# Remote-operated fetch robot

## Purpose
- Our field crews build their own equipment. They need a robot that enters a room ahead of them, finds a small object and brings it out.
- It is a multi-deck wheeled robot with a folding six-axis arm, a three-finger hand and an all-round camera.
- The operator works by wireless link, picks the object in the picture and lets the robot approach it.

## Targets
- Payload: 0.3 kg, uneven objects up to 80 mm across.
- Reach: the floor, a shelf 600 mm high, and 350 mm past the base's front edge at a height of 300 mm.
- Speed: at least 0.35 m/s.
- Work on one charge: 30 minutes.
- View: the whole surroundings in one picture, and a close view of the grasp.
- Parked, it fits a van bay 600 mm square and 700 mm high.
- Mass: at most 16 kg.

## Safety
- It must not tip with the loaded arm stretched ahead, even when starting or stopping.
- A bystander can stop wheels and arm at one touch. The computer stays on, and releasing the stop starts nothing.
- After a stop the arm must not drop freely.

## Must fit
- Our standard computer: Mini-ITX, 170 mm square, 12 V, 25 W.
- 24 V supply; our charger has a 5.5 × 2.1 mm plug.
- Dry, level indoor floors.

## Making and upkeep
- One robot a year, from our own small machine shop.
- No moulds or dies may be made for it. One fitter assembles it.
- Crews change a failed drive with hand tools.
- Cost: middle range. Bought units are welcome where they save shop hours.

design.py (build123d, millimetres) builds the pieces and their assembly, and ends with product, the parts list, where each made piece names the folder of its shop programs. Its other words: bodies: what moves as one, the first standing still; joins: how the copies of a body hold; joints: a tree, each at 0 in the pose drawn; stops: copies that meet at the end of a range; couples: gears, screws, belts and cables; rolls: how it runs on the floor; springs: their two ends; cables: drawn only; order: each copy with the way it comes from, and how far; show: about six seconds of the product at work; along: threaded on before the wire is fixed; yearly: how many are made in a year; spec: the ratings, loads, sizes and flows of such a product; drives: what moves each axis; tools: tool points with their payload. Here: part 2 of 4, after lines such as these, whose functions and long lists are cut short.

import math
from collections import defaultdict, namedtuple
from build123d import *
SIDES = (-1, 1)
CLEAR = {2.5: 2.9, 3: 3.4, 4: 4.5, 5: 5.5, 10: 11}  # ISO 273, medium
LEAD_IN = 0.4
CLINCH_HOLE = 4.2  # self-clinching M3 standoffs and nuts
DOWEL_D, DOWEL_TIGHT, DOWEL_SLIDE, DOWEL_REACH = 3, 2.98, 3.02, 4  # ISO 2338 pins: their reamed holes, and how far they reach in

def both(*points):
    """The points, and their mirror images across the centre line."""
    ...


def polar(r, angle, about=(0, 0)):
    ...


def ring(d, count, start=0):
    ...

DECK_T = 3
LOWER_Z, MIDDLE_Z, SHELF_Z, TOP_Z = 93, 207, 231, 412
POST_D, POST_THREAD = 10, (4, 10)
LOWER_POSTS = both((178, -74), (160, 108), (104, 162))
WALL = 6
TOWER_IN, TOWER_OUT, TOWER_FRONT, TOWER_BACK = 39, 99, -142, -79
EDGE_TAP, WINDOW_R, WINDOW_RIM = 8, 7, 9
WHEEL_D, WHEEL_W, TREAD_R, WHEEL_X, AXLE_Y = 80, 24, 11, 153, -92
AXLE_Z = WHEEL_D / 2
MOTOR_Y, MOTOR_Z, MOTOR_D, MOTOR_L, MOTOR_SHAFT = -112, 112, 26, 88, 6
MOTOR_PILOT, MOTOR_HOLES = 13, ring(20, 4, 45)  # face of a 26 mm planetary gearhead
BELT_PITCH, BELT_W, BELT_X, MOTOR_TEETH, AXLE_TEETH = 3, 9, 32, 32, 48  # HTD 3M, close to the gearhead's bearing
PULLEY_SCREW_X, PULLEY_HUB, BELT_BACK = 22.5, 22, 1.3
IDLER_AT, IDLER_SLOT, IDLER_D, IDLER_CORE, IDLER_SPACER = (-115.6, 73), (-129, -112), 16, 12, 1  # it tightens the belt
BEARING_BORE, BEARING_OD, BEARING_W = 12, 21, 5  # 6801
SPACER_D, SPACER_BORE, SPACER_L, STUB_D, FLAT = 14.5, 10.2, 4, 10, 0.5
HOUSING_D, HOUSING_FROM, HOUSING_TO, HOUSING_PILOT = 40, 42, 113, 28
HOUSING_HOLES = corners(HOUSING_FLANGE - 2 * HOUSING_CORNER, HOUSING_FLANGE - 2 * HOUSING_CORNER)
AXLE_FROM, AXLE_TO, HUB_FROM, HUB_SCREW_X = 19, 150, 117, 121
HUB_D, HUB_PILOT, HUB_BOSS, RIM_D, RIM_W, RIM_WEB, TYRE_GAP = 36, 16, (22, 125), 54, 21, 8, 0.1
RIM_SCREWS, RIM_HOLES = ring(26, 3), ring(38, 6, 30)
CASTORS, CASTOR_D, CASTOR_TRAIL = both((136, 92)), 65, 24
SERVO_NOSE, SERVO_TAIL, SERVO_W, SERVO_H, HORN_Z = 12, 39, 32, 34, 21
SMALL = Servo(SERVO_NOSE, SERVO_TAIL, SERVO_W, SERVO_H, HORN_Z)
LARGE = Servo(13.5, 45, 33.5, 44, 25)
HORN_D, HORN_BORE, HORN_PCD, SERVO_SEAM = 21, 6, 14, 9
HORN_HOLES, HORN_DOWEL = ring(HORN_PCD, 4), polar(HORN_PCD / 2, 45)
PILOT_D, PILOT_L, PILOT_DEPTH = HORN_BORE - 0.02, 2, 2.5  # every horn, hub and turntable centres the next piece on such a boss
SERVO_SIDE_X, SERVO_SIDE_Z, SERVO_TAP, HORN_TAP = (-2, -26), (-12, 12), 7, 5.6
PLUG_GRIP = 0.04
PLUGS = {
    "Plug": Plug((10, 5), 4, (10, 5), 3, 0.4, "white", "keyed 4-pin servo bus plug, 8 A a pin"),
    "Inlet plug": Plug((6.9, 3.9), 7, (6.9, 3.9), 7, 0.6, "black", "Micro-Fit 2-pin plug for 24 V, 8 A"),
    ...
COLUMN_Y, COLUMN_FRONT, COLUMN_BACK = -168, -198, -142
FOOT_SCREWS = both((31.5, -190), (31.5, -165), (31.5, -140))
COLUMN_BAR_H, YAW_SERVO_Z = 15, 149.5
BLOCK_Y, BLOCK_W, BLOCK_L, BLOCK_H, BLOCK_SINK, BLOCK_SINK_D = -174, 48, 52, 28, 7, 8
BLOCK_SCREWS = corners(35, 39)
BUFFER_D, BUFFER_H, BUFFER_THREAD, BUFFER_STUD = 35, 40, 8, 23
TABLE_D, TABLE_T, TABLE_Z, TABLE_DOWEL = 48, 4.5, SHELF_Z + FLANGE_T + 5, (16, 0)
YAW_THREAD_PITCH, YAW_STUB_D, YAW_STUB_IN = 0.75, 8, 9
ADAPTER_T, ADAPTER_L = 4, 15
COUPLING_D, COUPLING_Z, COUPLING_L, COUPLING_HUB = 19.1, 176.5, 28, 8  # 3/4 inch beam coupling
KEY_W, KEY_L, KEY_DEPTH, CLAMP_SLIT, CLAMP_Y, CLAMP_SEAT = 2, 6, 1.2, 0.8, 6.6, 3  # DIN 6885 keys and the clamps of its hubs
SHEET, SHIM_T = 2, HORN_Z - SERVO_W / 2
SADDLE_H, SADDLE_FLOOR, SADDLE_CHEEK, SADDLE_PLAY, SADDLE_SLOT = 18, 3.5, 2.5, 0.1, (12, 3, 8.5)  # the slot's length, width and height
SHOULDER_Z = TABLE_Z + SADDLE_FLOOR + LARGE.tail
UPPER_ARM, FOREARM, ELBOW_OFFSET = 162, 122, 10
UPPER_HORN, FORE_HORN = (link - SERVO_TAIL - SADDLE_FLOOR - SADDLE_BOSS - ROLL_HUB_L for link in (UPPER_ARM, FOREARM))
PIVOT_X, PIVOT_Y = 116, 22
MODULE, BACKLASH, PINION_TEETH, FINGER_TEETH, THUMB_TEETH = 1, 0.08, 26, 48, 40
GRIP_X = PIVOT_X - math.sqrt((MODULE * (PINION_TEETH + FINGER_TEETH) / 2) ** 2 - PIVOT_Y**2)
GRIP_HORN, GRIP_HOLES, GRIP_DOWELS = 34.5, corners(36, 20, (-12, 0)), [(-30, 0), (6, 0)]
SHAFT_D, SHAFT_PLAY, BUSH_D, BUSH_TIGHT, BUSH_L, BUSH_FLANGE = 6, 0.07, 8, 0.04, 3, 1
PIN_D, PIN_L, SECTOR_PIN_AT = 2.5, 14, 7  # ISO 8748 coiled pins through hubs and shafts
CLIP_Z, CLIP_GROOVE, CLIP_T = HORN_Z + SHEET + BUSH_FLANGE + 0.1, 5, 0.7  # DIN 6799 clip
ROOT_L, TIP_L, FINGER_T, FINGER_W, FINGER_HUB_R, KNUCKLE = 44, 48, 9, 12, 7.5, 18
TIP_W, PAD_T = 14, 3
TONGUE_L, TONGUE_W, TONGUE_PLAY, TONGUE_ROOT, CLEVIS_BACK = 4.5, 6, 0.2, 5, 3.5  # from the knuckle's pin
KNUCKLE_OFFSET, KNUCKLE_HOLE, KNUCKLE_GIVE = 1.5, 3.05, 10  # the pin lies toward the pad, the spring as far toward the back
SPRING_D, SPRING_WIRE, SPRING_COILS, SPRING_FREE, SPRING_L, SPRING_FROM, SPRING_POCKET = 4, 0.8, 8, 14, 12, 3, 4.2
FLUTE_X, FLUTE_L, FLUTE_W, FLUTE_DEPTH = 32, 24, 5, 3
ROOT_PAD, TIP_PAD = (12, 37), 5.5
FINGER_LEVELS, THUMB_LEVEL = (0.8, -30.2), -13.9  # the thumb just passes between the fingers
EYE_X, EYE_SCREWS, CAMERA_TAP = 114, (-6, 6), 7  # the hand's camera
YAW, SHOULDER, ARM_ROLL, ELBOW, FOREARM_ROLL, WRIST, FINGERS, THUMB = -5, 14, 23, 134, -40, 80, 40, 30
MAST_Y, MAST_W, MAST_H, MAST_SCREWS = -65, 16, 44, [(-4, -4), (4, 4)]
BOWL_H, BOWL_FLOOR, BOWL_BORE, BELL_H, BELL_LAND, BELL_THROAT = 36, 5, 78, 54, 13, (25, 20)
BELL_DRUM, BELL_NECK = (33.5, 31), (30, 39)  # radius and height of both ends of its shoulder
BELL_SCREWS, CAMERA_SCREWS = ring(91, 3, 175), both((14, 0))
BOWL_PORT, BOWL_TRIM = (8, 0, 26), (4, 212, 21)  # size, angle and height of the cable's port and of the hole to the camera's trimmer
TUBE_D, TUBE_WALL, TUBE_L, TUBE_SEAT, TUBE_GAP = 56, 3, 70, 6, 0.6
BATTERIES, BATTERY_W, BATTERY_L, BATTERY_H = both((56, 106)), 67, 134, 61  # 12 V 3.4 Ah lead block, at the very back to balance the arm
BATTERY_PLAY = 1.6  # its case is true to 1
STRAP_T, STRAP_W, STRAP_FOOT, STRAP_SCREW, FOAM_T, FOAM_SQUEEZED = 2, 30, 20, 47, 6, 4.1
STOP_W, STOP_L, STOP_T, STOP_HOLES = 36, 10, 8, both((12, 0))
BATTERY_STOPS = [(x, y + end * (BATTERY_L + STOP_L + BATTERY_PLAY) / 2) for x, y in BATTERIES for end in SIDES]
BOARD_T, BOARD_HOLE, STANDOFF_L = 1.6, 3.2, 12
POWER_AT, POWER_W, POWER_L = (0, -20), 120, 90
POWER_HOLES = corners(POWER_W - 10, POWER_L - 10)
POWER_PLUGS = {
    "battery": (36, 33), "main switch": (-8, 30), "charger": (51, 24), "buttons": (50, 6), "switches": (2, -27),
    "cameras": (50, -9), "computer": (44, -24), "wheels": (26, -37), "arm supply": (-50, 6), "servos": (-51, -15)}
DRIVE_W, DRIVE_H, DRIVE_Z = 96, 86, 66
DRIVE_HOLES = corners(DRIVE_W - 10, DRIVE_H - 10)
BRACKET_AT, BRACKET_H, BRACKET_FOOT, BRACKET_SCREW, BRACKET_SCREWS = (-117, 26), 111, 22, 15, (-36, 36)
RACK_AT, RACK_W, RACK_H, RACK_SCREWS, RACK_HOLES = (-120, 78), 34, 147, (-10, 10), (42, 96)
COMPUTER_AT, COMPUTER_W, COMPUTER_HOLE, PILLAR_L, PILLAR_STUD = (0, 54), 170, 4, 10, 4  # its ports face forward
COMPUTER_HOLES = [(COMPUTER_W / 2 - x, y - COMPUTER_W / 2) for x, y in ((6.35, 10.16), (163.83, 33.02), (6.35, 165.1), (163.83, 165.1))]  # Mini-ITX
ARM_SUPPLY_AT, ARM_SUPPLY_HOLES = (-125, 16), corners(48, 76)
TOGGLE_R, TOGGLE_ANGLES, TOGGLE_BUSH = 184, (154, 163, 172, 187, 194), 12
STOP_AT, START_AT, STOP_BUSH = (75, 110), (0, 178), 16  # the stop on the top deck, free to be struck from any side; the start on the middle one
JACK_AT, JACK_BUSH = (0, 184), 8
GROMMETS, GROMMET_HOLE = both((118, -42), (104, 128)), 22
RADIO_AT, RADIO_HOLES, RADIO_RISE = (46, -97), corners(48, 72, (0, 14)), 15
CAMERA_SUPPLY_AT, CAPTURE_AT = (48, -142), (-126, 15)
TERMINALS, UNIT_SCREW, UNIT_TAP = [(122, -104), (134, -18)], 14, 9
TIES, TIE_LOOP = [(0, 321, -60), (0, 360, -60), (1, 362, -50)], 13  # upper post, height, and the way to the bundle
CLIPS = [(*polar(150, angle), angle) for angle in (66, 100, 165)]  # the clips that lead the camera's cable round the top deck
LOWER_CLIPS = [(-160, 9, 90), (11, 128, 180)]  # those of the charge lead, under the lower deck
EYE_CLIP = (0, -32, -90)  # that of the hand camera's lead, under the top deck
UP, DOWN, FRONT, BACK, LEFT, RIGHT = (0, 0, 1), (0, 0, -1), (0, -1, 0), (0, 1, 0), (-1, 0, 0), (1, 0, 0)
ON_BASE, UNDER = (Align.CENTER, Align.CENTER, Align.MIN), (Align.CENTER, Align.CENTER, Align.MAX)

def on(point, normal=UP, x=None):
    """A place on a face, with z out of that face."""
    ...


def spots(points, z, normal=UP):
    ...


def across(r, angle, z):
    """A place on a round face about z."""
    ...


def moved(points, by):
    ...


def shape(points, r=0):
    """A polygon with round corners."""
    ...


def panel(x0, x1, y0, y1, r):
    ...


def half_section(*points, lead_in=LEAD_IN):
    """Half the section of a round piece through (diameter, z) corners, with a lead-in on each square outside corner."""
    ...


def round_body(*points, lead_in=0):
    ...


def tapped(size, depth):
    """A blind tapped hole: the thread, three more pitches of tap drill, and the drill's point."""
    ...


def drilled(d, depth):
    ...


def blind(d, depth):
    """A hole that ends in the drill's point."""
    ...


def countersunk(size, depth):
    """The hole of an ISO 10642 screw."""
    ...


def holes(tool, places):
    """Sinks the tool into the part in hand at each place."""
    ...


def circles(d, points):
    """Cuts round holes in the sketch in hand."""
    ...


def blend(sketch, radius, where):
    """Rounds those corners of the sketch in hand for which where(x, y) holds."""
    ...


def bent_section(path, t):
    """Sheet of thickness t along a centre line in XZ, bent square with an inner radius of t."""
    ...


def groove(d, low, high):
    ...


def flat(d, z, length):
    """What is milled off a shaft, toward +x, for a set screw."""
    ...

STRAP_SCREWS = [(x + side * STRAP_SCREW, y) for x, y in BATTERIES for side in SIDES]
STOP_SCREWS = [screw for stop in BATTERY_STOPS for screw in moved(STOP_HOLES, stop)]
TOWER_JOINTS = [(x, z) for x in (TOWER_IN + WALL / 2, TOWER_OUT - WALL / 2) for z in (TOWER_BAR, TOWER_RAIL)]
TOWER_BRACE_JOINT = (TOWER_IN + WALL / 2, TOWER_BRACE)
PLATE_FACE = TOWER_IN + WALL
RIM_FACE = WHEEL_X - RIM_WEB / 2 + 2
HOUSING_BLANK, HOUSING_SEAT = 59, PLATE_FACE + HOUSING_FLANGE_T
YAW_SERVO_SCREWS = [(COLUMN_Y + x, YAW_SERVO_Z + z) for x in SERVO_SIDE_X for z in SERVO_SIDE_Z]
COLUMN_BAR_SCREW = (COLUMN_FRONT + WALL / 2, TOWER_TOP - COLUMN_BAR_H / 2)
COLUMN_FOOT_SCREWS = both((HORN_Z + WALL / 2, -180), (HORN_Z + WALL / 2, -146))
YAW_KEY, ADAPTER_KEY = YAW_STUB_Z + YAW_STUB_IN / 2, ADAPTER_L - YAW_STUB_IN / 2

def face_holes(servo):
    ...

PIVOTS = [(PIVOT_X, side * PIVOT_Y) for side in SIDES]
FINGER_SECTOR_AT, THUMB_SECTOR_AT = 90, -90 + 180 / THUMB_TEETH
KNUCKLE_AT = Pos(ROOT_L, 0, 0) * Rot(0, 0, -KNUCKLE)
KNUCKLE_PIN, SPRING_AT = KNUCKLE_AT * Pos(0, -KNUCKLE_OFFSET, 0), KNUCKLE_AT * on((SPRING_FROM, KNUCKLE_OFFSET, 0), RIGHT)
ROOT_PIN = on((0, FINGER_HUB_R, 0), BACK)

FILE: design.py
def root_outline():
    """The tongue ends in two faces: the spring holds the tip against the one, and the grip pushes it back against the other."""
    with BuildSketch() as plan:
        add(panel(0, ROOT_L, -FINGER_T / 2, FINGER_T / 2, 0))
        with Locations(KNUCKLE_AT):
            Circle(FINGER_T / 2)
            Rectangle(TONGUE_L, FINGER_T, align=(Align.MIN, Align.CENTER))
        for angle, reach in ((KNUCKLE_GIVE, TONGUE_L), (KNUCKLE_GIVE / 2, TONGUE_L - 0.1)):
            with Locations(KNUCKLE_PIN * Rot(0, 0, angle) * Pos(reach, 0, 0)):
                Rectangle(FINGER_T, 2 * FINGER_T, align=(Align.MIN, Align.CENTER), mode=Mode.SUBTRACT)
        Circle(FINGER_HUB_R)
        blend(plan, 4, lambda x, y: 1 < x < FINGER_HUB_R and abs(y) > 1 or ROOT_L - 2 < x < ROOT_L and y < 0)
    return plan.sketch


def make_finger_root():
    """The first segment; its back is +y."""
    with BuildPart() as root:
        extrude(root_outline(), FINGER_W / 2, both=True)
        with Locations(*(KNUCKLE_AT * Pos(-TONGUE_ROOT, 0, side * (TONGUE_W + FINGER_W) / 2) for side in SIDES)):
            Box(3 * TONGUE_L, 2 * FINGER_T, FINGER_W, align=(Align.MIN, Align.CENTER, Align.CENTER), mode=Mode.SUBTRACT)
        holes(drilled(SHAFT_D, FINGER_W), [Pos(0, 0, FINGER_W / 2)])
        holes(drilled(KNUCKLE_HOLE, TONGUE_W), [KNUCKLE_PIN * Pos(0, 0, TONGUE_W / 2)])
        holes(drilled(PIN_D, 2 * FINGER_HUB_R), [ROOT_PIN])
        holes(blind(SPRING_POCKET, TONGUE_L), [SPRING_AT * Pos(0, 0, TONGUE_L)])
    return root.part


def tip_outline(start):
    with BuildSketch() as sketch:
        add(panel(start, TIP_L - TIP_W / 2, -TIP_W / 2, TIP_W / 2, 0))
        with Locations((TIP_L - TIP_W / 2, 0)):
            Circle(TIP_W / 2)
    return sketch.sketch


TIP_PIN, TIP_POCKET = on((0, TIP_W / 2, -KNUCKLE_OFFSET), BACK), on((TONGUE_L, 0, KNUCKLE_OFFSET), LEFT)
TIP_POCKET_L = SPRING_FROM + SPRING_L - TONGUE_L


def make_finger_tip():
    """The second segment, with a clevis for the root's tongue; its back, with a flute, is +z."""
    with BuildPart() as tip:
        extrude(tip_outline(-CLEVIS_BACK), FINGER_T / 2, both=True)
        Box(2 * TONGUE_L, TONGUE_W + TONGUE_PLAY, FINGER_T, mode=Mode.SUBTRACT)
        chamfer(tip.edges().filter_by(Axis.Z).group_by(Axis.X)[0].sort_by(Axis.Y)[1:3], LEAD_IN)
        with BuildSketch(Plane.XY.offset(FINGER_T / 2)):
            with Locations((FLUTE_X, 0)):
                SlotOverall(FLUTE_L, FLUTE_W)
        extrude(amount=-FLUTE_DEPTH, mode=Mode.SUBTRACT)
        holes(drilled(DOWEL_TIGHT, TIP_W), [TIP_PIN])
        holes(blind(SPRING_POCKET, TIP_POCKET_L), [TIP_POCKET])
    return tip.part


def make_knuckle_spring():
    with BuildPart() as spring:
        with BuildSketch():
            Circle(SPRING_D / 2)
            circles(SPRING_D - 2 * SPRING_WIRE, [(0, 0)])
        extrude(amount=SPRING_L)
    return spring.part


def make_root_pad():
    with BuildPart() as pad:
        extrude(panel(*ROOT_PAD, -FINGER_W / 2, FINGER_W / 2, 1), PAD_T)
    return pad.part


def make_tip_pad():
    with BuildPart() as pad:
        extrude(tip_outline(TIP_PAD), PAD_T)
    return pad.part


# ---------------------------------------------------------------- all-round camera
def make_camera_mast():
    with BuildPart() as mast:
        Box(MAST_W, MAST_W, MAST_H, align=ON_BASE)
        holes(tapped(3, EDGE_TAP), spots(MAST_SCREWS, 0, DOWN) + spots(MAST_SCREWS, MAST_H))
    return mast.part


def make_camera_bowl():
    """Holds the camera, which looks straight up."""
    with BuildPart() as bowl:
        with BuildSketch(Plane.XZ) as section:
            Polygon((0, 0), (21, 0), (35, 5), (47.5, 13), (49, 27), (53, 31), (53, BOWL_H), (BOWL_BORE / 2, BOWL_H), (BOWL_BORE / 2, 16), (28, BOWL_FLOOR),
                (0, BOWL_FLOOR), align=None)
            blend(section, 4, lambda r, z: r > 34 and z < 32 and r != BOWL_BORE / 2)
        revolve(axis=Axis.Z)
        holes(countersunk(3, BOWL_FLOOR), spots(MAST_SCREWS, BOWL_FLOOR))
        holes(drilled(CLEAR[3], BOWL_FLOOR), spots(CAMERA_SCREWS, BOWL_FLOOR))
        holes(tapped(3, EDGE_TAP), spots(BELL_SCREWS, BOWL_H))
        for d, angle, z in (BOWL_PORT, BOWL_TRIM):
            holes(drilled(d, 18), [across(54, angle, z)])
    return bowl.part


def make_camera_bell():
    """The flared hood that carries the clear tube, with a round shoulder below its neck."""
    pilot, seat, floor = BOWL_BORE / 2 - 0.1, (TUBE_D + TUBE_GAP) / 2, BELL_H - TUBE_SEAT
    with BuildPart() as bell:
        with BuildSketch(Plane.XZ):
            with BuildLine():
                Polyline(BELL_NECK, (BELL_NECK[0], BELL_H), (seat, BELL_H), (seat, floor), (BELL_THROAT[0], floor), BELL_THROAT, (35, 6), (35, -2), (pilot, -2),
                    (pilot, 0), (52, 0))
                RadiusArc((52, 0), (54.5, 5), -6.25)
                Line((54.5, 5), (54.5, BELL_LAND - 5))
                RadiusArc((54.5, BELL_LAND - 5), (49.5, BELL_LAND), -5)
                Line((49.5, BELL_LAND), (42, BELL_LAND))
                RadiusArc((42, BELL_LAND), (BELL_DRUM[0], 27), 16)
                Line((BELL_DRUM[0], 27), BELL_DRUM)
                TangentArc(BELL_DRUM, BELL_NECK, tangent=(0, 1))
            make_face()
        revolve(axis=Axis.Z)
        holes(countersunk(3, BELL_LAND), spots(BELL_SCREWS, BELL_LAND))
    return bell.part


def make_clear_tube():
    with BuildPart() as tube:
        with BuildSketch():
            Circle(TUBE_D / 2)
            circles(TUBE_D - 2 * TUBE_WALL, [(0, 0)])
        extrude(amount=TUBE_L)
    return tube.part


def make_mirror():
    # A convex mirror close to a hyperboloid, with the tube's cap in one
    spigot, cap = (TUBE_D - 2 * TUBE_WALL - TUBE_GAP) / 2, BELL_NECK[0]
    with BuildPart() as mirror_:
        with BuildSketch(Plane.XZ):
            with BuildLine():
                nose = JernArc((0, -20), (1, 0), 24, 25)
                flank = TangentArc(nose @ 1, (spigot, -5), tangent=nose % 1)
                Polyline(flank @ 1, (spigot, 0), (cap, 0), (cap, 7), (cap - 1, 8), (0, 8), (0, -20))
            make_face()
        revolve(axis=Axis.Z)
    return mirror_.part


# ---------------------------------------------------------------- holders of the electrics, and the boards
def strap_section():
    leg, top, foot = (BATTERY_W + BATTERY_PLAY + STRAP_T) / 2, BATTERY_H + FOAM_SQUEEZED + STRAP_T / 2, STRAP_T / 2
    right = [(leg, top), (leg, foot), (leg + STRAP_FOOT, foot)]
    return [(-x, z) for x, z in right[::-1]] + right


def make_battery_strap():
    # Its feet carry clinched nuts, so that it is unscrewed from under the robot
    with BuildPart() as strap:
        extrude(bent_section(strap_section(), STRAP_T), STRAP_W / 2, both=True)
        holes(drilled(CLINCH_HOLE, STRAP_T), spots(both((STRAP_SCREW, 0)), STRAP_T))
    return strap.part


def make_battery_stop():
    # Keeps a battery from sliding out under its strap
    with BuildPart() as stop:
        with BuildSketch():
            RectangleRounded(STOP_W, STOP_L, 2)
            circles(3, STOP_HOLES)  # M3
        extrude(amount=STOP_T)
    return stop.part


def make_battery_foam():
    with BuildPart() as foam:
        extrude(panel(-30, 30, -STRAP_W / 2, STRAP_W / 2, 2), FOAM_T)
    return foam.part


def bracket_section(height):
    return [(SHEET / 2, height), (SHEET / 2, SHEET / 2), (BRACKET_FOOT, SHEET / 2)]


def angle_bracket(width, height, feet, window, hole_d, web_holes):
    with BuildPart() as bracket:
        extrude(bent_section(bracket_section(height), SHEET), width / 2, both=True)
        with BuildSketch(Plane.YZ):
            add(window)
            with Locations(*web_holes):
                Circle(hole_d / 2)
        extrude(amount=SHEET, mode=Mode.SUBTRACT)
        holes(drilled(CLEAR[3], SHEET), spots([(BRACKET_SCREW, y) for y in feet], SHEET))
    return bracket.part


def make_board_bracket():
    """Holds the drive board upright."""
    return angle_bracket(DRIVE_W + 2, BRACKET_H, BRACKET_SCREWS, panel(-32, 32, DRIVE_Z - 30, DRIVE_Z + 30, 8), CLINCH_HOLE, moved(DRIVE_HOLES, (0, DRIVE_Z)))


def make_rack_upright():
    """Carries the 12 V converter; its slot takes cable ties."""
    return angle_bracket(RACK_W, RACK_H, RACK_SCREWS, panel(-2.5, 2.5, RACK_H - 38, RACK_H - 5, 2), CLEAR[3], [(0, z) for z in RACK_HOLES])


def bare_board(width, length, screws, hole=BOARD_HOLE):
    with BuildPart() as board:
        with BuildSketch():
            Rectangle(width, length)
            circles(hole, screws)
        extrude(amount=BOARD_T)
    return board.part


def make_drive_board():
    return bare_board(DRIVE_W, DRIVE_H, DRIVE_HOLES)


def make_power_board():
    with BuildPart() as board:
        add(bare_board(POWER_W, POWER_L, POWER_HOLES))
        holes(drilled(3, BOARD_T), spots(moved(both((6.2, -3)), POWER_PLUGS["main switch"]), BOARD_T))  # the pegs of that header
    return board.part


# ---------------------------------------------------------------- standard parts
def socket_screw(kind, size, length):
    """Button head (ISO 7380), cap (ISO 4762), countersunk (ISO 10642) or set screw (ISO 4026)."""
    tip = [(size, 0.12 * size - length), (0.76 * size, -length), (0, -length)]
    head = {
        "button": [(0, 0.55 * size), (0.8 * size, 0.55 * size), (1.45 * size, 0.38 * size), (1.89 * size, 0.08 * size), (1.89 * size, 0), (size, 0)],
        "cap": [(0, size), (1.35 * size + 1, size), (1.5 * size + 1, 0.9 * size), (1.5 * size + 1, 0), (size, 0)],
        "countersunk": [(0, 0), (2.24 * size, 0), (size, -0.62 * size)],
        "set": [(0, 0), (size, 0)]}[kind]
    with BuildPart() as screw:
        revolve(half_section(*head, *tip, lead_in=0), Axis.Z)
        with BuildSketch(Plane.XY.offset(head[0][1])):
            RegularPolygon({"cap": 0.4, "set": 0.25}.get(kind, 0.32) * size, 6, major_radius=False)
        extrude(amount=-0.4 * size, mode=Mode.SUBTRACT)
    return screw.part


def hex_nut(size, flats, height):
    with BuildPart() as nut:
        with BuildSketch():
            RegularPolygon(flats / 2, 6, major_radius=False)
            circles(size, [(0, 0)])
        extrude(amount=height)
    return nut.part


def sleeve(bore, d, length, lead_in=0):
    return round_body((bore, 0), (d, 0), (d, length), (bore, length), lead_in=lead_in)


def lock_nut(size, flats, steel, height):
    """ISO 7040, with a nylon ring in its crown."""
    with BuildPart() as nut:
        add(hex_nut(size, flats, steel))
        add(round_body((size, steel), (0.94 * flats, steel), (0.8 * flats, height), (size, height)))
    return nut.part


def dowel(length):
    return round_body((0, 0), (DOWEL_D, 0), (DOWEL_D, length), (0, length), lead_in=0.3)


def make_clinch_nut():
    return round_body((3, -0.9), (CLINCH_HOLE, -0.9), (CLINCH_HOLE, 0), (6.3, 0), (6.3, 1.5), (3, 1.5))


def make_board_pillar():
    with BuildPart() as pillar:
        with BuildSketch():
            RegularPolygon(5.5 / 2, 6, major_radius=False)
        extrude(amount=PILLAR_L)
        Cylinder(1.5, PILLAR_STUD, align=UNDER)
        holes(drilled(3, 6), [on((0, 0, PILLAR_L))])
    return pillar.part


def make_e_clip():
    with BuildPart() as clip:
        with BuildSketch():
            Circle(5.5)
            circles(CLIP_GROOVE, [(0, 0)])
            add(shape([(0, -2.1), (6, -2.4), (6, 2.4), (0, 2.1)]), mode=Mode.SUBTRACT)
        extrude(amount=CLIP_T)
    return clip.part


# ---------------------------------------------------------------- bought units
Socket = namedtuple("Socket", "kind seat")
SERVO_SIDE_TAPS = [on((x, side * SERVO_W / 2, z), (0, side, 0)) for side in SIDES for x in SERVO_SIDE_X for z in SERVO_SIDE_Z]
REAR_SOCKETS = [Socket("Plug", on((-22, 6 * side, -SERVO_H / 2), DOWN, (1, 0, 0))) for side in SIDES]
HORN_T = 6
GRIP_SOCKET = Socket("Plug", on((-36, 0, 15), (-1, 0, 0), BACK))


def both_sides(points, z):
    return [on((x, y, side * z), (0, 0, side)) for side in SIDES for x, y in points]


def face_taps(servo):
    return both_sides(face_holes(servo), servo.height / 2)


def side_sockets(servo):
    return [Socket("Plug", on((-14, servo.width / 2, 4 * side), BACK, (1, 0, 0))) for side in SIDES]


def plug_section(size, less=0):
    """Round, or oblong with two corners cut off as a key."""
    with BuildSketch() as section:
        if len(size) == 1:
            Circle((size[0] - less) / 2)
        else:
            Rectangle(size[0] - less, size[1])
            chamfer(section.vertices().group_by(Axis.Y)[-1], size[1] / 5)
    return section.sketch


def make_plug(kind, less=0):
    plug = PLUGS[kind]
    with BuildPart() as body:
        extrude(plug_section(plug.nose, less), -plug.depth)
        extrude(plug_section(plug.grip, less), plug.length)
    return body.part


def socket_holes(sockets):
    return [seat * make_plug(kind, PLUG_GRIP) for kind, seat in sockets]


def servo_case(servo, taps, sockets):
    """Three aluminium shells, with a seam between each two."""
    with BuildSketch() as plan:
        add(panel(-servo.tail, servo.nose, -servo.width / 2, servo.width / 2, 0))
        chamfer(plan.vertices().group_by(Axis.X)[-1], 5)
        blend(plan, 2, lambda x, y: x < 0)
    with BuildPart() as case:
        extrude(plan.sketch, servo.height / 2, both=True)
        for side in SIDES:
            with BuildSketch(Plane.XY.offset(side * (servo.height / 2 - SERVO_SEAM))):
                Circle(2 * servo.tail)
                add(panel(0.3 - servo.tail, servo.nose - 0.3, 0.3 - servo.width / 2, servo.width / 2 - 0.3, 2), mode=Mode.SUBTRACT)
            extrude(amount=0.25, both=True, mode=Mode.SUBTRACT)
        Cylinder(4.2, servo.height, mode=Mode.SUBTRACT)
        holes(drilled(HORN_D + 0.6, servo.height / 2 - servo.horn_z + HORN_T + 0.2), both_sides([(0, 0)], servo.height / 2))
        holes(drilled(2.5, SERVO_TAP), taps + face_taps(servo))
        add(socket_holes(sockets + side_sockets(servo)), mode=Mode.SUBTRACT)
    return case.part


def horn_pilot():
    """The boss in the middle of a horn, with the socket of the horn's own screw."""
    with BuildPart() as boss:
        revolve(half_section((0, 0), (PILOT_D, 0), (PILOT_D, PILOT_L - LEAD_IN), (PILOT_D - 2 * LEAD_IN, PILOT_L), (0, PILOT_L), lead_in=0), Axis.Z)
        with BuildSketch(Plane.XY.offset(PILOT_L)):
            RegularPolygon(1.25, 6, major_radius=False)
        extrude(amount=-1.5, mode=Mode.SUBTRACT)
    return boss.part


def servo_horn(servo):
    """The horn and the idler disc on the back, which turn as one; the idler floats along the axis, so that a fork finds its own width."""
    face, back = servo.horn_z, servo.horn_z - HORN_T
    with BuildPart() as horn:
        revolve(half_section((0, -face), (HORN_D, -face), (HORN_D, -back), (8.3, -back), (8.3, back), (HORN_D, back), (HORN_D, face), (0, face)), Axis.Z)
        add([seat * horn_pilot() for seat in both_sides([(0, 0)], face)])
        holes(drilled(2.5, HORN_TAP), both_sides(HORN_HOLES, face))
        holes(drilled(DOWEL_SLIDE, DOWEL_REACH + 1), both_sides([HORN_DOWEL], face))
    return horn.part


def make_grip_servo():
    with BuildPart() as case:
        extrude(panel(-36, SERVO_NOSE, -14, 14, 3), 30)
        holes(round_body((0, 0), (HORN_D + 0.6, 0), (HORN_D + 0.6, -2), (8.4, -2), (8.4, -14), (0, -14)), [on((0, 0, 30))])
        holes(drilled(2.5, SERVO_TAP), spots(GRIP_HOLES, 0, DOWN))
        holes(drilled(DOWEL_SLIDE, DOWEL_REACH + 1), spots(GRIP_DOWELS, 0, DOWN))
        add(socket_holes([GRIP_SOCKET]), mode=Mode.SUBTRACT)
    return case.part


def make_grip_horn():
    with BuildPart() as horn:
        revolve(half_section((0, 16.2), (8.3, 16.2), (8.3, 28.2), (HORN_D, 28.2), (HORN_D, GRIP_HORN), (0, GRIP_HORN)), Axis.Z)
        add(Pos(0, 0, GRIP_HORN) * horn_pilot())
        holes(drilled(2.5, HORN_TAP), spots(HORN_HOLES, GRIP_HORN))
        holes(drilled(DOWEL_SLIDE, DOWEL_REACH + 1), spots([HORN_DOWEL], GRIP_HORN))
    return horn.part


MOTOR_END = PLATE_FACE + MOTOR_L


def make_gearmotor():
    joint = PLATE_FACE + 42
    with BuildPart() as motor:
        revolve(half_section(
            (0, 60), (MOTOR_SHAFT + 0.1, 60), (MOTOR_SHAFT + 0.1, PLATE_FACE - 3), (MOTOR_PILOT, PLATE_FACE - 3), (MOTOR_PILOT, PLATE_FACE),
            (MOTOR_D, PLATE_FACE), (MOTOR_D, joint), (MOTOR_D - 2, joint), (MOTOR_D - 2, joint + 1), (MOTOR_D, joint + 1), (MOTOR_D, MOTOR_END), (0, MOTOR_END)), Axis.Z)
        add(groove(MOTOR_D - 0.8, MOTOR_END - 10, MOTOR_END - 9.4), mode=Mode.SUBTRACT)  # the seam of its brush cover
        holes(drilled(3, 6), spots(MOTOR_HOLES, PLATE_FACE, DOWN))
    return motor.part


def make_motor_shaft():
    with BuildPart() as shaft:
        revolve(half_section((0, AXLE_FROM), (MOTOR_SHAFT, AXLE_FROM), (MOTOR_SHAFT, 59.8), (0, 59.8)), Axis.Z)
        add(flat(MOTOR_SHAFT, 28, 20), mode=Mode.SUBTRACT)
    return shaft.part


def make_encoder():
    with BuildPart() as encoder:
        with BuildSketch(Plane.XY.offset(MOTOR_END)) as plan:
            add(panel(-15, 26, -15, 15, 0))
            blend(plan, 12, lambda x, y: x < 0)
            blend(plan, 3, lambda x, y: x > 20)
        extrude(amount=18)
        with Locations((-3, 0, MOTOR_END + 18)):  # the housing of its plug
            Box(18, 16, 20, align=ON_BASE)
    return encoder.part


def pulley_d(teeth):
    return teeth * BELT_PITCH / math.pi - 0.76


def pulley(teeth, bore, flange_side):
    """Its hub looks toward the robot's middle. It has one flange, so that the slack belt slides on; the pair guides the belt from both sides."""
    d, low, high = pulley_d(teeth), BELT_X - 5, BELT_X + 5
    with BuildPart() as wheel:
        revolve(half_section((bore, AXLE_FROM), (PULLEY_HUB, AXLE_FROM), (PULLEY_HUB, low), (d, low), (d, high), (SPACER_D, high),
            (SPACER_D, HOUSING_FROM - SPACER_L), (bore, HOUSING_FROM - SPACER_L), lead_in=0), Axis.Z)
        holes(drilled(1.8, high - low), spots(ring(d - 0.6, teeth), high))
        add(Pos(0, 0, high if flange_side > 0 else low - 1) * sleeve(d - 3.2, d + 4, 1))
        holes(drilled(4, PULLEY_HUB / 2), [across(PULLEY_HUB / 2, 0, PULLEY_SCREW_X)])
    return wheel.part


def belt_loop(out):
    """The way round both pulleys and behind the idler, at a distance out from the tips of the pulleys' teeth."""
    wheels = [((AXLE_Y, AXLE_Z), pulley_d(AXLE_TEETH) / 2 + out), ((MOTOR_Y, MOTOR_Z), pulley_d(MOTOR_TEETH) / 2 + out), (IDLER_AT, out - BELT_BACK - IDLER_D / 2)]
    spans = list(zip(wheels, wheels[1:] + wheels[:1]))
    leaves = [math.degrees(math.atan2(b[1] - a[1], b[0] - a[0]) - math.acos((ra - rb) / math.dist(a, b))) for (a, ra), (b, rb) in spans]
    with BuildSketch() as sketch:
        with BuildLine():
            for ((a, ra), (b, rb)), meet, leave in zip(spans, leaves[-1:] + leaves, leaves):
                wrap = (leave - meet) % math.copysign(360, ra)
                ThreePointArc(*(polar(ra, meet + k * wrap / 2, a) for k in range(3)))
                Line(polar(ra, leave, a), polar(rb, leave, b))
        make_face()
    return sketch.sketch


def make_belt():
    with BuildPart() as belt:
        extrude(belt_loop(BELT_BACK) - belt_loop(0), BELT_W / 2, both=True)
    return belt.part


def make_idler():
    return round_body((10.1, 0.5), (IDLER_D, 0.5), (IDLER_D, IDLER_CORE - 0.5), (10.1, IDLER_CORE - 0.5), lead_in=0.3)


CASTOR_TOP = LOWER_Z - DECK_T


def make_castor_stem():
    return round_body((0, 16), (10, 16), (10, 0), (34, 0), (36, -6), (12, -6), (12, -12.2), (20, -12.2), (20, -14), (0, -14))


def make_castor_fork():
    axle = CASTOR_D / 2 - CASTOR_TOP
    with BuildPart() as fork:
        extrude(Plane.YZ * shape([(-16, -8), (-8, -30), (CASTOR_TRAIL - 6, axle - 8), (CASTOR_TRAIL + 9, axle - 8), (CASTOR_TRAIL + 6, -30), (18, -8)], 4), 15,
            both=True)
        with Locations((0, 0, -11)):
            Box(25, 100, 100, align=UNDER, mode=Mode.SUBTRACT)
        add(round_body((0, -6.1), (40, -6.1), (42, -12), (0, -12)))
        holes(drilled(12.1, 8), [on((0, 0, -5))])
        with Locations(on((0, CASTOR_TRAIL, axle), (1, 0, 0))):
            Cylinder(4, 34)
    return fork.part


def make_castor_wheel():
    return round_body((8.1, -12.3), (16, -12.3), (18, -8), (46, -8), (48, -11), (CASTOR_D - 8, -11), (CASTOR_D, -5), (CASTOR_D, 5), (CASTOR_D - 8, 11),
        (48, 11), (46, 8), (18, 8), (16, 12.3), (8.1, 12.3))


def make_buffer():
    return round_body(
        (0, -BUFFER_STUD), (BUFFER_THREAD, -BUFFER_STUD), (BUFFER_THREAD, 0), (BUFFER_D, 0), (BUFFER_D, BUFFER_H - 2), (BUFFER_D - 4, BUFFER_H), (0, BUFFER_H))

CLAMP_SEATS = [on((CLAMP_SEAT, CLAMP_Y, z), RIGHT) for z in (COUPLING_HUB / 2, COUPLING_L - COUPLING_HUB / 2)]
CLAMP_TAPS = [seat * Pos(0, 0, -CLAMP_SEAT - CLAMP_SLIT / 2) for seat in CLAMP_SEATS]


def make_coupling():
    """Each hub has a keyway, and a slit that a screw draws shut."""
    with BuildPart() as coupling:
        add(sleeve(YAW_STUB_D, COUPLING_D, COUPLING_L, LEAD_IN))
        holes(sleeve(COUPLING_D - 6, COUPLING_D + 1, 0.6), [Pos(0, 0, COUPLING_HUB + 0.7 + 2 * k) for k in range(6)])
        Box(YAW_STUB_D / 2 + 1, KEY_W, COUPLING_L, align=(Align.MIN, Align.CENTER, Align.MIN), mode=Mode.SUBTRACT)
        with Locations(*((0, 0, seat.position.Z) for seat in CLAMP_SEATS)):
            Box(CLAMP_SLIT, COUPLING_D, COUPLING_HUB + 2, align=(Align.CENTER, Align.MIN, Align.CENTER), mode=Mode.SUBTRACT)
        holes(round_body((0, 8), (6, 8), (6, 0), (CLEAR[3], 0), (CLEAR[3], -CLAMP_SEAT), (3, -CLAMP_SEAT), (3, -12), (0, -12)), CLAMP_SEATS)
    return coupling.part


def unit(width, length, height, taps, sockets, r=3):
    """A cased unit that stands on z = 0, with M3 holes in its base."""
    with BuildPart() as case:
        extrude(panel(-width / 2, width / 2, -length / 2, length / 2, r), height)
        chamfer(case.edges().group_by(Axis.Z)[-1], 0.8)
        holes(drilled(3, UNIT_TAP), spots(taps, 0, DOWN))
        add(socket_holes(sockets), mode=Mode.SUBTRACT)
    return case.part


def in_wall(kind, normal, place):
    return Socket(kind, on(place, normal, (-normal[1], normal[0], 0)))


UNIT_HOLES = both((UNIT_SCREW, 0))
LOGIC_SUPPLY_HOLES = [(side * (RACK_HOLES[1] - RACK_HOLES[0]) / 2, 0) for side in SIDES]
ARM_SUPPLY_SOCKETS = [in_wall("Inlet plug", RIGHT, (30, 2, 9)), in_wall("Outlet plug", RIGHT, (30, -24, 9))]
LOGIC_SUPPLY_SOCKETS = [in_wall("Inlet plug", LEFT, (-38, 0, 8)), in_wall("Barrel plug", RIGHT, (38, 0, 8))]
CAMERA_SUPPLY_SOCKETS = [in_wall("Inlet plug", RIGHT, (27, -7, 6)), in_wall("Barrel plug", RIGHT, (27, 7, 6))]
CAPTURE_SOCKETS, CAPTURE_LEAD = [in_wall("Video plug", LEFT, (-33, 0, 12))], on((-33, 0, 36), LEFT, FRONT)  # its USB lead is fixed
RADIO_SOCKETS = [in_wall("Network plug", BACK, (-10, 63, 3)), in_wall("Barrel plug", BACK, (10, 63, 5.5))]
TERMINAL_SOCKETS = [in_wall("Inlet plug", LEFT, (-20, 0, 13)), in_wall("Inlet plug", BACK, (0, 8, 11))]  # 24 V passes through, either way
CAMERA_BLOCK_SOCKETS = [in_wall("Barrel plug", LEFT, (-20, 0, 13)), in_wall("Video plug", BACK, (0, 8, 9)), Socket("Camera plug", on((0, 2, 30))),
    in_wall("Camera plug", LEFT, (-20, 2, 25))]
TOP_CAMERA_SOCKET, HAND_CAMERA_SOCKET = in_wall("Camera plug", RIGHT, (18, 0, BOWL_PORT[2] - BOWL_FLOOR)), in_wall("Camera plug", FRONT, (-7, -11, 9))
COMPUTER_SOCKETS = [Socket("Barrel plug", on((70, -10, BOARD_T + 14), UP, BACK))] + [  # 12 V in, and the ports with 12 V out
    in_wall(kind, FRONT, (x, -84, BOARD_T + 19)) for kind, x in (("Serial plug", -42), ("USB plug", -12), ("Network plug", 10), ("Barrel plug", 34))]


def make_arm_supply():
    with BuildPart() as supply:
        add(unit(60, 92, 28, ARM_SUPPLY_HOLES, ARM_SUPPLY_SOCKETS))
        with Locations((0, 0, 28)), GridLocations(7, 0, 7, 1):
            Box(4, 100, 10, align=UNDER, mode=Mode.SUBTRACT)
    return supply.part


def make_radio():
    with BuildPart() as radio:
        add(unit(60, 126, 11, RADIO_HOLES, RADIO_SOCKETS, 6))
        with Locations((RADIO_SOCKETS[0].seat.position.X, 63, 0)):  # the network jack stands out below
            Box(17, 21, 5, align=(Align.CENTER, Align.MAX, Align.MAX))
        add(socket_holes(RADIO_SOCKETS), mode=Mode.SUBTRACT)
    return radio.part


def connector_block(sockets):
    with BuildPart() as block:
        add(unit(40, 16, 30, UNIT_HOLES, sockets, 1.5))
        with Locations((0, -8, 22)), GridLocations(12, 0, 3, 1):
            Box(8, 8, 7, mode=Mode.SUBTRACT)
    return block.part


def camera(width, length, height, taps, size, socket):
    with BuildPart() as case:
        extrude(panel(-width / 2, width / 2, -length / 2, length / 2, 2), height)
        holes(drilled(size, CAMERA_TAP), spots(taps, 0, DOWN))
        add(socket_holes([socket]), mode=Mode.SUBTRACT)
    return case.part


def lens(length):
    return round_body((0, 0), (12, 0), (12, length - 5), (14, length - 5), (14, length), (10, length), (8, length - 1.5), (0, length - 1))  # M12 x 0.5 board lens


def make_top_camera():
    with BuildPart() as body:
        add(camera(36, 36, 24, CAMERA_SCREWS, 3, TOP_CAMERA_SOCKET))
        add(Pos(0, 0, 24) * lens(20))
    return body.part


def make_hand_camera():
    with BuildPart() as body:
        add(camera(24, 22, 24, [(x, 0) for x in EYE_SCREWS], 2.5, HAND_CAMERA_SOCKET))
        add(on((12, 0, 13), (1, 0, 0)) * lens(11))
    return body.part


BATTERY_TABS = both((20, 12 - BATTERY_L / 2))


def make_battery():
    with BuildPart() as battery:
        extrude(panel(-BATTERY_W / 2, BATTERY_W / 2, -BATTERY_L / 2, BATTERY_L / 2, 3), BATTERY_H)
        with Locations(*spots(BATTERY_TABS, BATTERY_H)):
            Box(4.8, 0.8, 7, align=ON_BASE)  # 4.8 mm blade terminals
    return battery.part


def make_toggle():
    with BuildPart() as switch:
        with Locations((0, 0, -DECK_T)):
            Box(26, 14, 17, align=UNDER)
        with Locations(*spots(both((8, 0)), -DECK_T - 17)):
            Box(0.8, 5, 7, align=UNDER)
        add(round_body((0, -DECK_T), (TOGGLE_BUSH, -DECK_T), (TOGGLE_BUSH, 7), (9, 8), (0, 8)))
        add(Pos(0, 0, 5) * Rot(0, 9, 0) * round_body((0, 0), (3.6, 0), (4.8, 18), (3.2, 20), (0, 20.5)))
    return switch.part


def make_stop_button():
    return round_body((0, -32), (15, -32), (15, -14), (STOP_BUSH, -14), (STOP_BUSH, 0), (22, 0), (22, 6), (12, 6), (12, 11), (30, 11), (30, 17), (22, 21),
        (0, 22))


def make_start_button():
    return round_body((0, -24), (15, -24), (15, -14), (STOP_BUSH, -14), (STOP_BUSH, 0), (18, 0), (18, 5), (14, 5), (14, 4), (0, 4.5))


def make_jack():
    return round_body((0, -13), (6.5, -13), (6.5, -8), (JACK_BUSH, -8), (JACK_BUSH, 0), (10, 0), (10, 2), (5.6, 2), (5.6, -7), (0, -7))


def make_grommet():
    return round_body((17, -DECK_T - 2.5), (GROMMET_HOLE - 1, -DECK_T - 2.5), (GROMMET_HOLE + 1.4, -DECK_T), (GROMMET_HOLE, -DECK_T), (GROMMET_HOLE, 0),
        (26, 0), (26, 2), (17, 2))


CLIP_EYE = (11, 0, 5.5)


def make_cable_clip():
    with BuildPart() as clip:
        extrude(panel(-5, CLIP_EYE[0], -4, 4, 1), 1.5)
        with Locations(on(CLIP_EYE, BACK)):
            Cylinder(4.6, 8)
            Cylinder(3.2, 8, mode=Mode.SUBTRACT)
        holes(drilled(CLEAR[3], 1.5), [on((0, 0, 1.5))])
    return clip.part


def make_cable_tie():
    """Drawn tight round a post and the bundle beside it."""
    with BuildPart() as tie:
        for wall, mode in ((0.8, Mode.ADD), (0, Mode.SUBTRACT)):
            with BuildSketch():
                with Locations((TIE_LOOP / 2, 0)):
                    SlotCenterToCenter(TIE_LOOP, POST_D + 2 * wall)
            extrude(amount=1.25, both=True, mode=mode)
        with Locations((2, POST_D / 2 + 0.4, 0)):
            Box(5, 4, 4.5, align=(Align.CENTER, Align.MIN, Align.CENTER))
    return tie.part


def make_bus_connector():
    """A mated pair in the servo bus, where the arm is unplugged."""
    with BuildPart() as pair:
        Box(14, 10, 24)
        Box(11, 8, 38)
        with Locations((0, 5, 0)):
            Box(4, 4, 14)
        Cylinder(2.4, 38, mode=Mode.SUBTRACT)
    return pair.part


def make_camera_connector():
    """A mated pair in the hand camera's lead, where the arm is unplugged."""
    with BuildPart() as pair:
        Box(9, 8, 18)
        Cylinder(2.8, 18, mode=Mode.SUBTRACT)
    return pair.part


def make_computer():
    with BuildPart() as board:
        add(bare_board(COMPUTER_W, COMPUTER_W, COMPUTER_HOLES, COMPUTER_HOLE))
        # ports, memory, power socket and headers
        for x, y, size in ((0, -73, (130, 22, 30)), (-58, 5, (7, 125, 30)), (70, 0, (10, 52, 14)), (10, 72, (58, 9, 10))):
            with Locations((x, y, BOARD_T)):
                Box(*size, align=ON_BASE)
        add(socket_holes(COMPUTER_SOCKETS), mode=Mode.SUBTRACT)
    return board.part


def make_cooler():
    with BuildPart() as cooler:
        Box(84, 90, 34, align=ON_BASE)
        with Locations((0, 0, 34)), GridLocations(8, 0, 10, 1):
            Box(5, 90, 28, align=UNDER, mode=Mode.SUBTRACT)
    return cooler.part


def make_radio_lid():
    with BuildPart() as lid:
        extrude(panel(-26, 26, -44, 54, 4), 1.2)
    return lid.part


# ---------------------------------------------------------------- the frames of the links, in the parked pose
TURRET = Pos(0, COLUMN_Y, 0) * Rot(0, 0, 180 + YAW)
SHOULDER_AXIS = TURRET * Pos(0, 0, SHOULDER_Z) * Rot(90, 0, 0)
UPPER = SHOULDER_AXIS * Rot(0, 0, SHOULDER)
ELBOW_AXIS = UPPER * Rot(ARM_ROLL, 0, 0) * Pos(UPPER_ARM, 0, 0)
FORE = ELBOW_AXIS * Rot(0, 0, ELBOW) * Rot(180, 0, 0)
WRIST_AXIS = FORE * Pos(0, ELBOW_OFFSET, 0) * Rot(FOREARM_ROLL, 0, 0) * Pos(FOREARM, 0, 0)
HAND = WRIST_AXIS * Rot(0, 0, -WRIST)

YAW_SERVO = Pos(0, COLUMN_Y, YAW_SERVO_Z) * Rot(0, 0, 90)
SHOULDER_SERVO = SHOULDER_AXIS * Rot(0, 0, 90)
ARM_ROLL_SERVO = UPPER * on((UPPER_HORN - HORN_Z, 0, 0), (1, 0, 0), FRONT)
ELBOW_SERVO = ELBOW_AXIS * Rot(180, 0, 0)
FOREARM_ROLL_SERVO = FORE * on((FORE_HORN - HORN_Z, ELBOW_OFFSET, 0), (1, 0, 0), FRONT)
WRIST_SERVO = WRIST_AXIS
GRIP_SERVO = HAND * Pos(GRIP_X, 0, -HORN_Z)
SHOULDER_SADDLE, ELBOW_SADDLE, WRIST_SADDLE = (frame * on((-servo.tail - SADDLE_FLOOR, 0, 0), RIGHT, DOWN)
    for frame, servo in ((SHOULDER_SERVO, LARGE), (ELBOW_SERVO, SMALL), (WRIST_SERVO, SMALL)))
SPINDLE = SHOULDER_SADDLE * Pos(0, 0, -TABLE_Z)
FINGER_PIVOT, THUMB_PIVOT = (HAND * Pos(*pivot, 0) for pivot in PIVOTS)
DIGITS = {  # the body and the frame of each one's root
    "thumb": ("thumb", THUMB_PIVOT * Pos(0, 0, THUMB_LEVEL) * Rot(0, 0, THUMB)),
    **{f"{name} finger": ("fingers", FINGER_PIVOT * Pos(0, 0, z) * Rot(0, 0, -FINGERS) * Rot(180, 0, 0)) for name, z in zip(("upper", "lower"), FINGER_LEVELS)}}
HAND_CAMERA = HAND * Pos(EYE_X, 0, -HORN_Z)

MESH = math.degrees(math.atan2(PIVOT_Y, GRIP_X - PIVOT_X))  # from the fingers' shaft to the pinion
PINION_AT = MESH + 180 + ((MESH - FINGER_SECTOR_AT) * FINGER_TEETH / 360 + 0.5) * 360 / PINION_TEETH
BOWL = Pos(0, MAST_Y, TOP_Z + MAST_H)
TOP_CAMERA = BOWL * Pos(0, 0, BOWL_FLOOR)
DRIVE_BOARD = Pos(*BRACKET_AT, MIDDLE_Z) * on((SHEET - STANDOFF_L, 0, DRIVE_Z), (-1, 0, 0), FRONT)
POWER_BOARD = Pos(*POWER_AT, LOWER_Z - DECK_T + STANDOFF_L)
COMPUTER = Pos(*COMPUTER_AT, MIDDLE_Z + PILLAR_L)
RACK = Pos(*RACK_AT, MIDDLE_Z) * Rot(0, 0, 90)
ARM_SUPPLY, CAMERA_SUPPLY = Pos(*ARM_SUPPLY_AT, LOWER_Z), Pos(*CAMERA_SUPPLY_AT, TOP_Z)
LOGIC_SUPPLY = RACK * on((SHEET, 0, sum(RACK_HOLES) / 2), RIGHT, UP)
CAPTURE, RADIO = on((*CAPTURE_AT, TOP_Z - DECK_T), DOWN, BACK), Pos(*RADIO_AT, TOP_Z + RADIO_RISE)
TERMINAL_BLOCK, CAMERA_BLOCK = spots(TERMINALS, TOP_Z)
TOGGLES = [Pos(*polar(TOGGLE_R, angle), MIDDLE_Z) * Rot(0, 0, angle) for angle in TOGGLE_ANGLES]
CLIP_SEATS = [Pos(x, y, TOP_Z) * Rot(0, 0, angle) for x, y, angle in CLIPS]
LOWER_CLIP_SEATS = [on((x, y, LOWER_Z - DECK_T), DOWN, (*polar(1, angle), 0)) for x, y, angle in LOWER_CLIPS]
EYE_CLIP_SEAT = on((*EYE_CLIP[:2], TOP_Z - DECK_T), DOWN, (*polar(1, EYE_CLIP[2]), 0))
BUS_CONNECTOR = on((94, -194, 196), (-0.8, 0, 0.6), (0.6, 0, 0.8))
CAMERA_CONNECTOR = on((-50, -100, 238), LEFT, BACK)


def point(frame, *xyz):
    return [round(v, 3) for v in (frame * Pos(*xyz)).position]


def way(frame, *xyz):
    return [round(v, 6) for v in (frame * Pos(*xyz)).position - frame.position]


# ---------------------------------------------------------------- where each copy lies, what it moves with, and when it goes in
places, bodies, joins = defaultdict(list), defaultdict(list, frame=[]), []
SCREW_KINDS = {"button": "ISO7380", "cap": "ISO4762", "countersunk": "ISO10642", "set": "ISO4026"}
screw_sizes, servos, knuckles = {}, {}, {}


def lay(piece, body, *frames):
    """Lays copies of a piece in a body, and gives their names."""
    names = [f"{piece}-{len(places[piece]) + k + 1}" for k in range(len(frames))]
    places[piece] += frames
    bodies[body] += names
    return names


def put(copies, comes_from=UP, travel=40, **more):
    return {"put": copies, "from": list(comes_from), "travel": travel, **more}


def group(name, steps, comes_from=UP, travel=60):
    """Built on the bench, and then put in as one."""
    return [{"group": name, "steps": steps}, put(["@" + name], comes_from, travel)]


def along_z(piece, body, frames, travel, sense=1):
    """Copies that go in along their own z: one step for each direction."""
    by_way = defaultdict(list)
    for frame in frames:
        by_way[tuple(round(v, 5) + 0 for v in way(frame, 0, 0, sense))] += lay(piece, body, frame)
    return [put(copies, direction, travel) for direction, copies in by_way.items()]


def screws(kind, size, length, body, seats, frame=Location()):
    piece = f"{kind.capitalize()} screw M{size}x{length}"
    screw_sizes[piece] = (kind, size, length)
    return along_z(piece, body, [frame * seat * Pos(0, 0, -0.05 * (kind == "countersunk")) for seat in seats], length + 1)


def set_screw(body, frame, shaft_d, z, size=4, length=6):
    """Its tip bears on the flat that looks toward the frame's +x; it goes in with thread-locking compound."""
    return screws("set", size, length, body, [on((shaft_d / 2 - FLAT + length, 0, z), (1, 0, 0))], frame)


def joined(copies, other, how):
    joins.extend([copy, other, how] for copy in copies)
    return copies


def pressed(piece, body, frames, travel, *holders):
    """Copies that are pressed in along their own z."""
    steps = along_z(piece, body, frames, travel)
    for holder in holders:
        joined([copy for step in steps for copy in step["put"]], holder, "press")
    return steps


def dowels(length, body, frame, seats, holder, out=DOWEL_REACH):
    """Each is pressed into the holder at a seat on its face, and stands out for the next piece to slide on."""
    return pressed(f"Dowel {DOWEL_D}x{length}", body, [frame * seat * Pos(0, 0, out - length) for seat in seats], length + 1, holder)


def bearing(kind, frame, fixed, turning):
    return lay(f"Outer ring {kind}", fixed, frame) + lay(f"Inner ring {kind}", turning, frame)


def seat_bearings(rings, housing, shaft, outer="press"):
    """The outer rings of a pair are pressed in, that of a single bearing is bonded; the inner ones slide on, with retaining compound."""
    joined(rings[::2], housing, outer)
    joined(rings[1::2], shaft, "glue")


def plugs(body, frame, case, sockets):
    # A plug is held by its contacts and a friction latch, and pulls out by hand
    return [step for kind, seat in sockets for step in pressed(kind, body, [frame * seat], PLUGS[kind].depth + 1, case)]


def plugged(piece, frame, sockets, comes_from=UP):
    """A unit on the frame, and the plugs of its leads."""
    case = lay(piece, "frame", frame)
    return [put(case, comes_from), *plugs("frame", frame, *case, sockets)]


def standoffs(frames, sheet):
    # Standoffs and strap nuts are self-clinching
    steps = along_z("Standoff", "frame", frames, STANDOFF_L + 1, -1)
    joined(steps[0]["put"], sheet, "press")
    return steps


def servo_unit(joint, frame, horn_frame, fixed, turning, sockets, piece="Servo"):
    servos[joint] = case, horn = lay(piece, fixed, frame) + lay(f"{piece} horn", turning, horn_frame)
    return [put([case, horn]), *plugs(fixed, frame, case, sockets)]


def clips(seats):
    return along_z("Cable clip", "frame", seats, 20) + screws("button", 3, 5, "frame", [seat * Pos(0, 0, 1.5) for seat in seats])


def castor(side, name):
    top = Pos(side * CASTORS[1][0], CASTORS[1][1], CASTOR_TOP)
    axle = top * on((0, CASTOR_TRAIL, CASTOR_D / 2 - CASTOR_TOP), (1, 0, 0))
    parts = lay("Castor stem", "frame", top) + lay("Castor fork", f"{name} castor", top) + lay("Castor wheel", f"{name} castor wheel", axle)
    return [put(parts, DOWN, 20), put(lay("Castor nut", "frame", top * Pos(0, 0, DECK_T)), UP, 16)]


def drive_tower(side, name):
    out, back = (side, 0, 0), (-side, 0, 0)
    across = lambda y: on((0, y, 0), (0, -side, 0), out)
    lengthwise = lambda x: on((side * x, 0, 0), (1, 0, 0), BACK)
    motor, idler = on((0, MOTOR_Y, MOTOR_Z), out, UP), on((side * TOWER_IN, *IDLER_AT), back, UP)
    core = idler * Pos(0, 0, IDLER_SPACER)
    face_screws = lambda points, y, normal: screws("button", 3, 12, "frame", [on((side * x, y, z), normal) for x, z in points])
    return group(f"{name} tower", [
        put(lay("Motor plate", "frame", lengthwise(TOWER_IN + WALL / 2))),
        put(lay("Tower front", "frame", across(TOWER_FRONT + WALL / 2)), FRONT),
        *face_screws(TOWER_JOINTS[:2], TOWER_FRONT, FRONT),
        put(lay("Tower side", "frame", lengthwise(TOWER_OUT - WALL / 2)), BACK),
        *face_screws(TOWER_JOINTS[2:], TOWER_FRONT, FRONT),
        put(lay("Tower back", "frame", across(TOWER_BACK - WALL / 2)), BACK),
        *face_screws(TOWER_JOINTS, TOWER_BACK, BACK),
        put(lay("Gearmotor", "frame", motor) + lay("Encoder", "frame", motor) + lay("Motor shaft", f"{name} motor", motor), out, 90),
        *screws("button", 3, 10, "frame", spots(MOTOR_HOLES, TOWER_IN, DOWN), motor),
        put(lay("Motor pulley", f"{name} motor", motor), back, 22),
        *set_screw(f"{name} motor", motor, MOTOR_SHAFT, PULLEY_SCREW_X),
        put(lay("Idler spacer", "frame", idler), back, 10),
        put(lay("Idler core", "frame", core) + lay("Idler", f"{name} idler", core), back, 15),
        *screws("button", 5, 30, "frame", [on((0, 0, -WALL), DOWN)], idler),
        put(lay("Idler nut", "frame", core * Pos(0, 0, IDLER_CORE)), back, 12),
        # The belt slides on over the pulley's open side. The idler is drawn up in its slot only when the axle's pulley is in
        put(lay("Belt", "frame", on((side * BELT_X, 0, 0), (1, 0, 0), BACK)), back, 25)], UP, 90) + face_screws([TOWER_BRACE_JOINT], TOWER_FRONT, FRONT)


def axle_frame(side):
    return on((0, AXLE_Y, AXLE_Z), (side, 0, 0), FRONT)


def axle_unit(side, name):
    out, back, axle, wheel = (side, 0, 0), (-side, 0, 0), axle_frame(side), f"{name} wheel"
    housing, shaft = lay("Axle housing", "frame", axle), lay("Axle", wheel, axle)
    inner, outer = (bearing("6801", axle * Pos(0, 0, z), "frame", wheel) for z in (HOUSING_FROM, HOUSING_TO - BEARING_W))
    seat_bearings(inner + outer, *housing, *shaft)
    return [*group(f"{name} axle", [put(housing), put(inner, back, 8), put(outer, out, 8), put(shaft, out, 100)], out, 30),
            *screws("cap", 3, 10, "frame", spots(HOUSING_HOLES, HOUSING_SEAT), axle)]


def belt_and_wheel(side, name):
    out, back, axle, wheel = (side, 0, 0), (-side, 0, 0), axle_frame(side), f"{name} wheel"
    rim = lay("Wheel rim", wheel, axle)
    return [
        put(lay("Bearing spacer", wheel, axle * Pos(0, 0, HOUSING_FROM - SPACER_L)), back, 25),
        put(lay("Axle pulley", wheel, axle), back, 21),
        *set_screw(wheel, axle, STUB_D, PULLEY_SCREW_X),
        put(lay("Wheel hub", wheel, axle), out),
        *set_screw(wheel, axle, STUB_D, HUB_SCREW_X),
        *group(f"{name} wheel", [put(rim), put(joined(lay("Tyre", wheel, axle * Pos(0, 0, WHEEL_X)), *rim, "glue"), out, 25)], out, 20),
        *screws("cap", 3, 16, wheel, spots(RIM_SCREWS, RIM_FACE + RIM_WEB), axle)]


def column():
    lengthwise = lambda x: on((x, 0, 0), (1, 0, 0), BACK)
    block, coupling = on((0, BLOCK_Y, CASTOR_TOP - BLOCK_H), DOWN, (1, 0, 0)), SPINDLE * Pos(0, 0, COUPLING_Z)
    seat = SPINDLE * Pos(0, 0, YAW_SERVO_Z + HORN_Z)
    adapter = lay("Horn adapter", "turret", seat)
    steps = [
        *servo_unit("yaw", YAW_SERVO, seat * Pos(0, 0, -HORN_Z), "frame", "turret", REAR_SOCKETS),
        *group("horn adapter", [put(adapter), *dowels(8, "turret", seat, spots([HORN_DOWEL], 0, DOWN), *adapter)]),
        *screws("button", 2.5, 8, "turret", spots(HORN_HOLES, ADAPTER_T), seat),
        put(lay("Key", "turret", seat * Pos(0, 0, ADAPTER_KEY)), way(seat, *RIGHT), 10),
        put(joined(lay("Coupling", "turret", coupling), *adapter, "clamp")),
        *screws("cap", 3, 8, "turret", CLAMP_SEATS[:1], coupling)]
    for side in SIDES:
        out = (side, 0, 0)
        steps += [
            put(lay("Yaw cheek", "frame", lengthwise(side * (HORN_Z - SHIM_T / 2))), out),
            put(lay("Column side", "frame", lengthwise(side * (HORN_Z + WALL / 2))), out),
            *screws("button", 2.5, 16, "frame", [on((side * (HORN_Z + WALL), y, z), out) for y, z in YAW_SERVO_SCREWS])]
    steps += [
        put(lay("Column bar", "frame", on((0, *COLUMN_BAR_SCREW), FRONT, (1, 0, 0))), FRONT),
        *screws("button", 3, 12, "frame", [on((side * (HORN_Z + WALL), *COLUMN_BAR_SCREW), (side, 0, 0)) for side in SIDES]),
        put(lay("Column foot", "frame", Pos(0, 0, LOWER_Z)), DOWN),
        *screws("countersunk", 3, 12, "frame", spots(COLUMN_FOOT_SCREWS, LOWER_Z, DOWN))]
    return [
        *group("column", steps),
        *screws("cap", 3, 10, "frame", spots(FOOT_SCREWS, LOWER_Z + WALL)),
        put(lay("Buffer block", "frame", block), DOWN, 20),
        *screws("cap", 4, 30, "frame", spots(BLOCK_SCREWS, -BLOCK_SINK), block),
        put(lay("Buffer", "frame", block), DOWN, BUFFER_STUD + 2)]


def lower_bay():
    steps = [
        put(lay("Charge jack", "frame", Pos(*JACK_AT, LOWER_Z))),
        put(lay("Jack nut", "frame", on((*JACK_AT, LOWER_Z - DECK_T), DOWN)), DOWN),
        *clips(LOWER_CLIP_SEATS),
        *standoffs(spots(moved(POWER_HOLES, POWER_AT), LOWER_Z - DECK_T), "Lower deck-1"),
        put(lay("Power board", "frame", POWER_BOARD)),
        *screws("button", 3, 6, "frame", spots(POWER_HOLES, BOARD_T), POWER_BOARD),
        *plugged("Arm supply", ARM_SUPPLY, ARM_SUPPLY_SOCKETS),
        *screws("button", 3, 8, "frame", spots(moved(ARM_SUPPLY_HOLES, ARM_SUPPLY_AT), LOWER_Z - DECK_T, DOWN))]
    steps += [put(lay("Battery stop", "frame", *spots(BATTERY_STOPS, LOWER_Z))), *screws("button", 3, 10, "frame", spots(STOP_SCREWS, LOWER_Z - DECK_T, DOWN))]
    for k, base in enumerate(spots(BATTERIES, LOWER_Z), 1):
        strap = lay("Battery strap", "frame", base)
        foam = joined(lay("Battery foam", "frame", base * Pos(0, 0, BATTERY_H + FOAM_SQUEEZED - FOAM_T)), *strap, "glue")
        nuts = joined(lay("Strap nut", "frame", *(base * seat for seat in spots(both((STRAP_SCREW, 0)), STRAP_T))), *strap, "press")
        steps += [put(lay("Battery", "frame", base), UP, 10), *group(f"strap {k}", [put(strap), put(nuts, UP, 5), put(foam, DOWN, 70)], UP, 75)]
    return steps + [
        *screws("button", 3, 8, "frame", spots(STRAP_SCREWS, LOWER_Z - DECK_T, DOWN)),
        put(lay("Lower post", "frame", *spots(LOWER_POSTS, LOWER_Z))),
        *screws("button", 4, 10, "frame", spots(LOWER_POSTS, LOWER_Z - DECK_T, DOWN))]
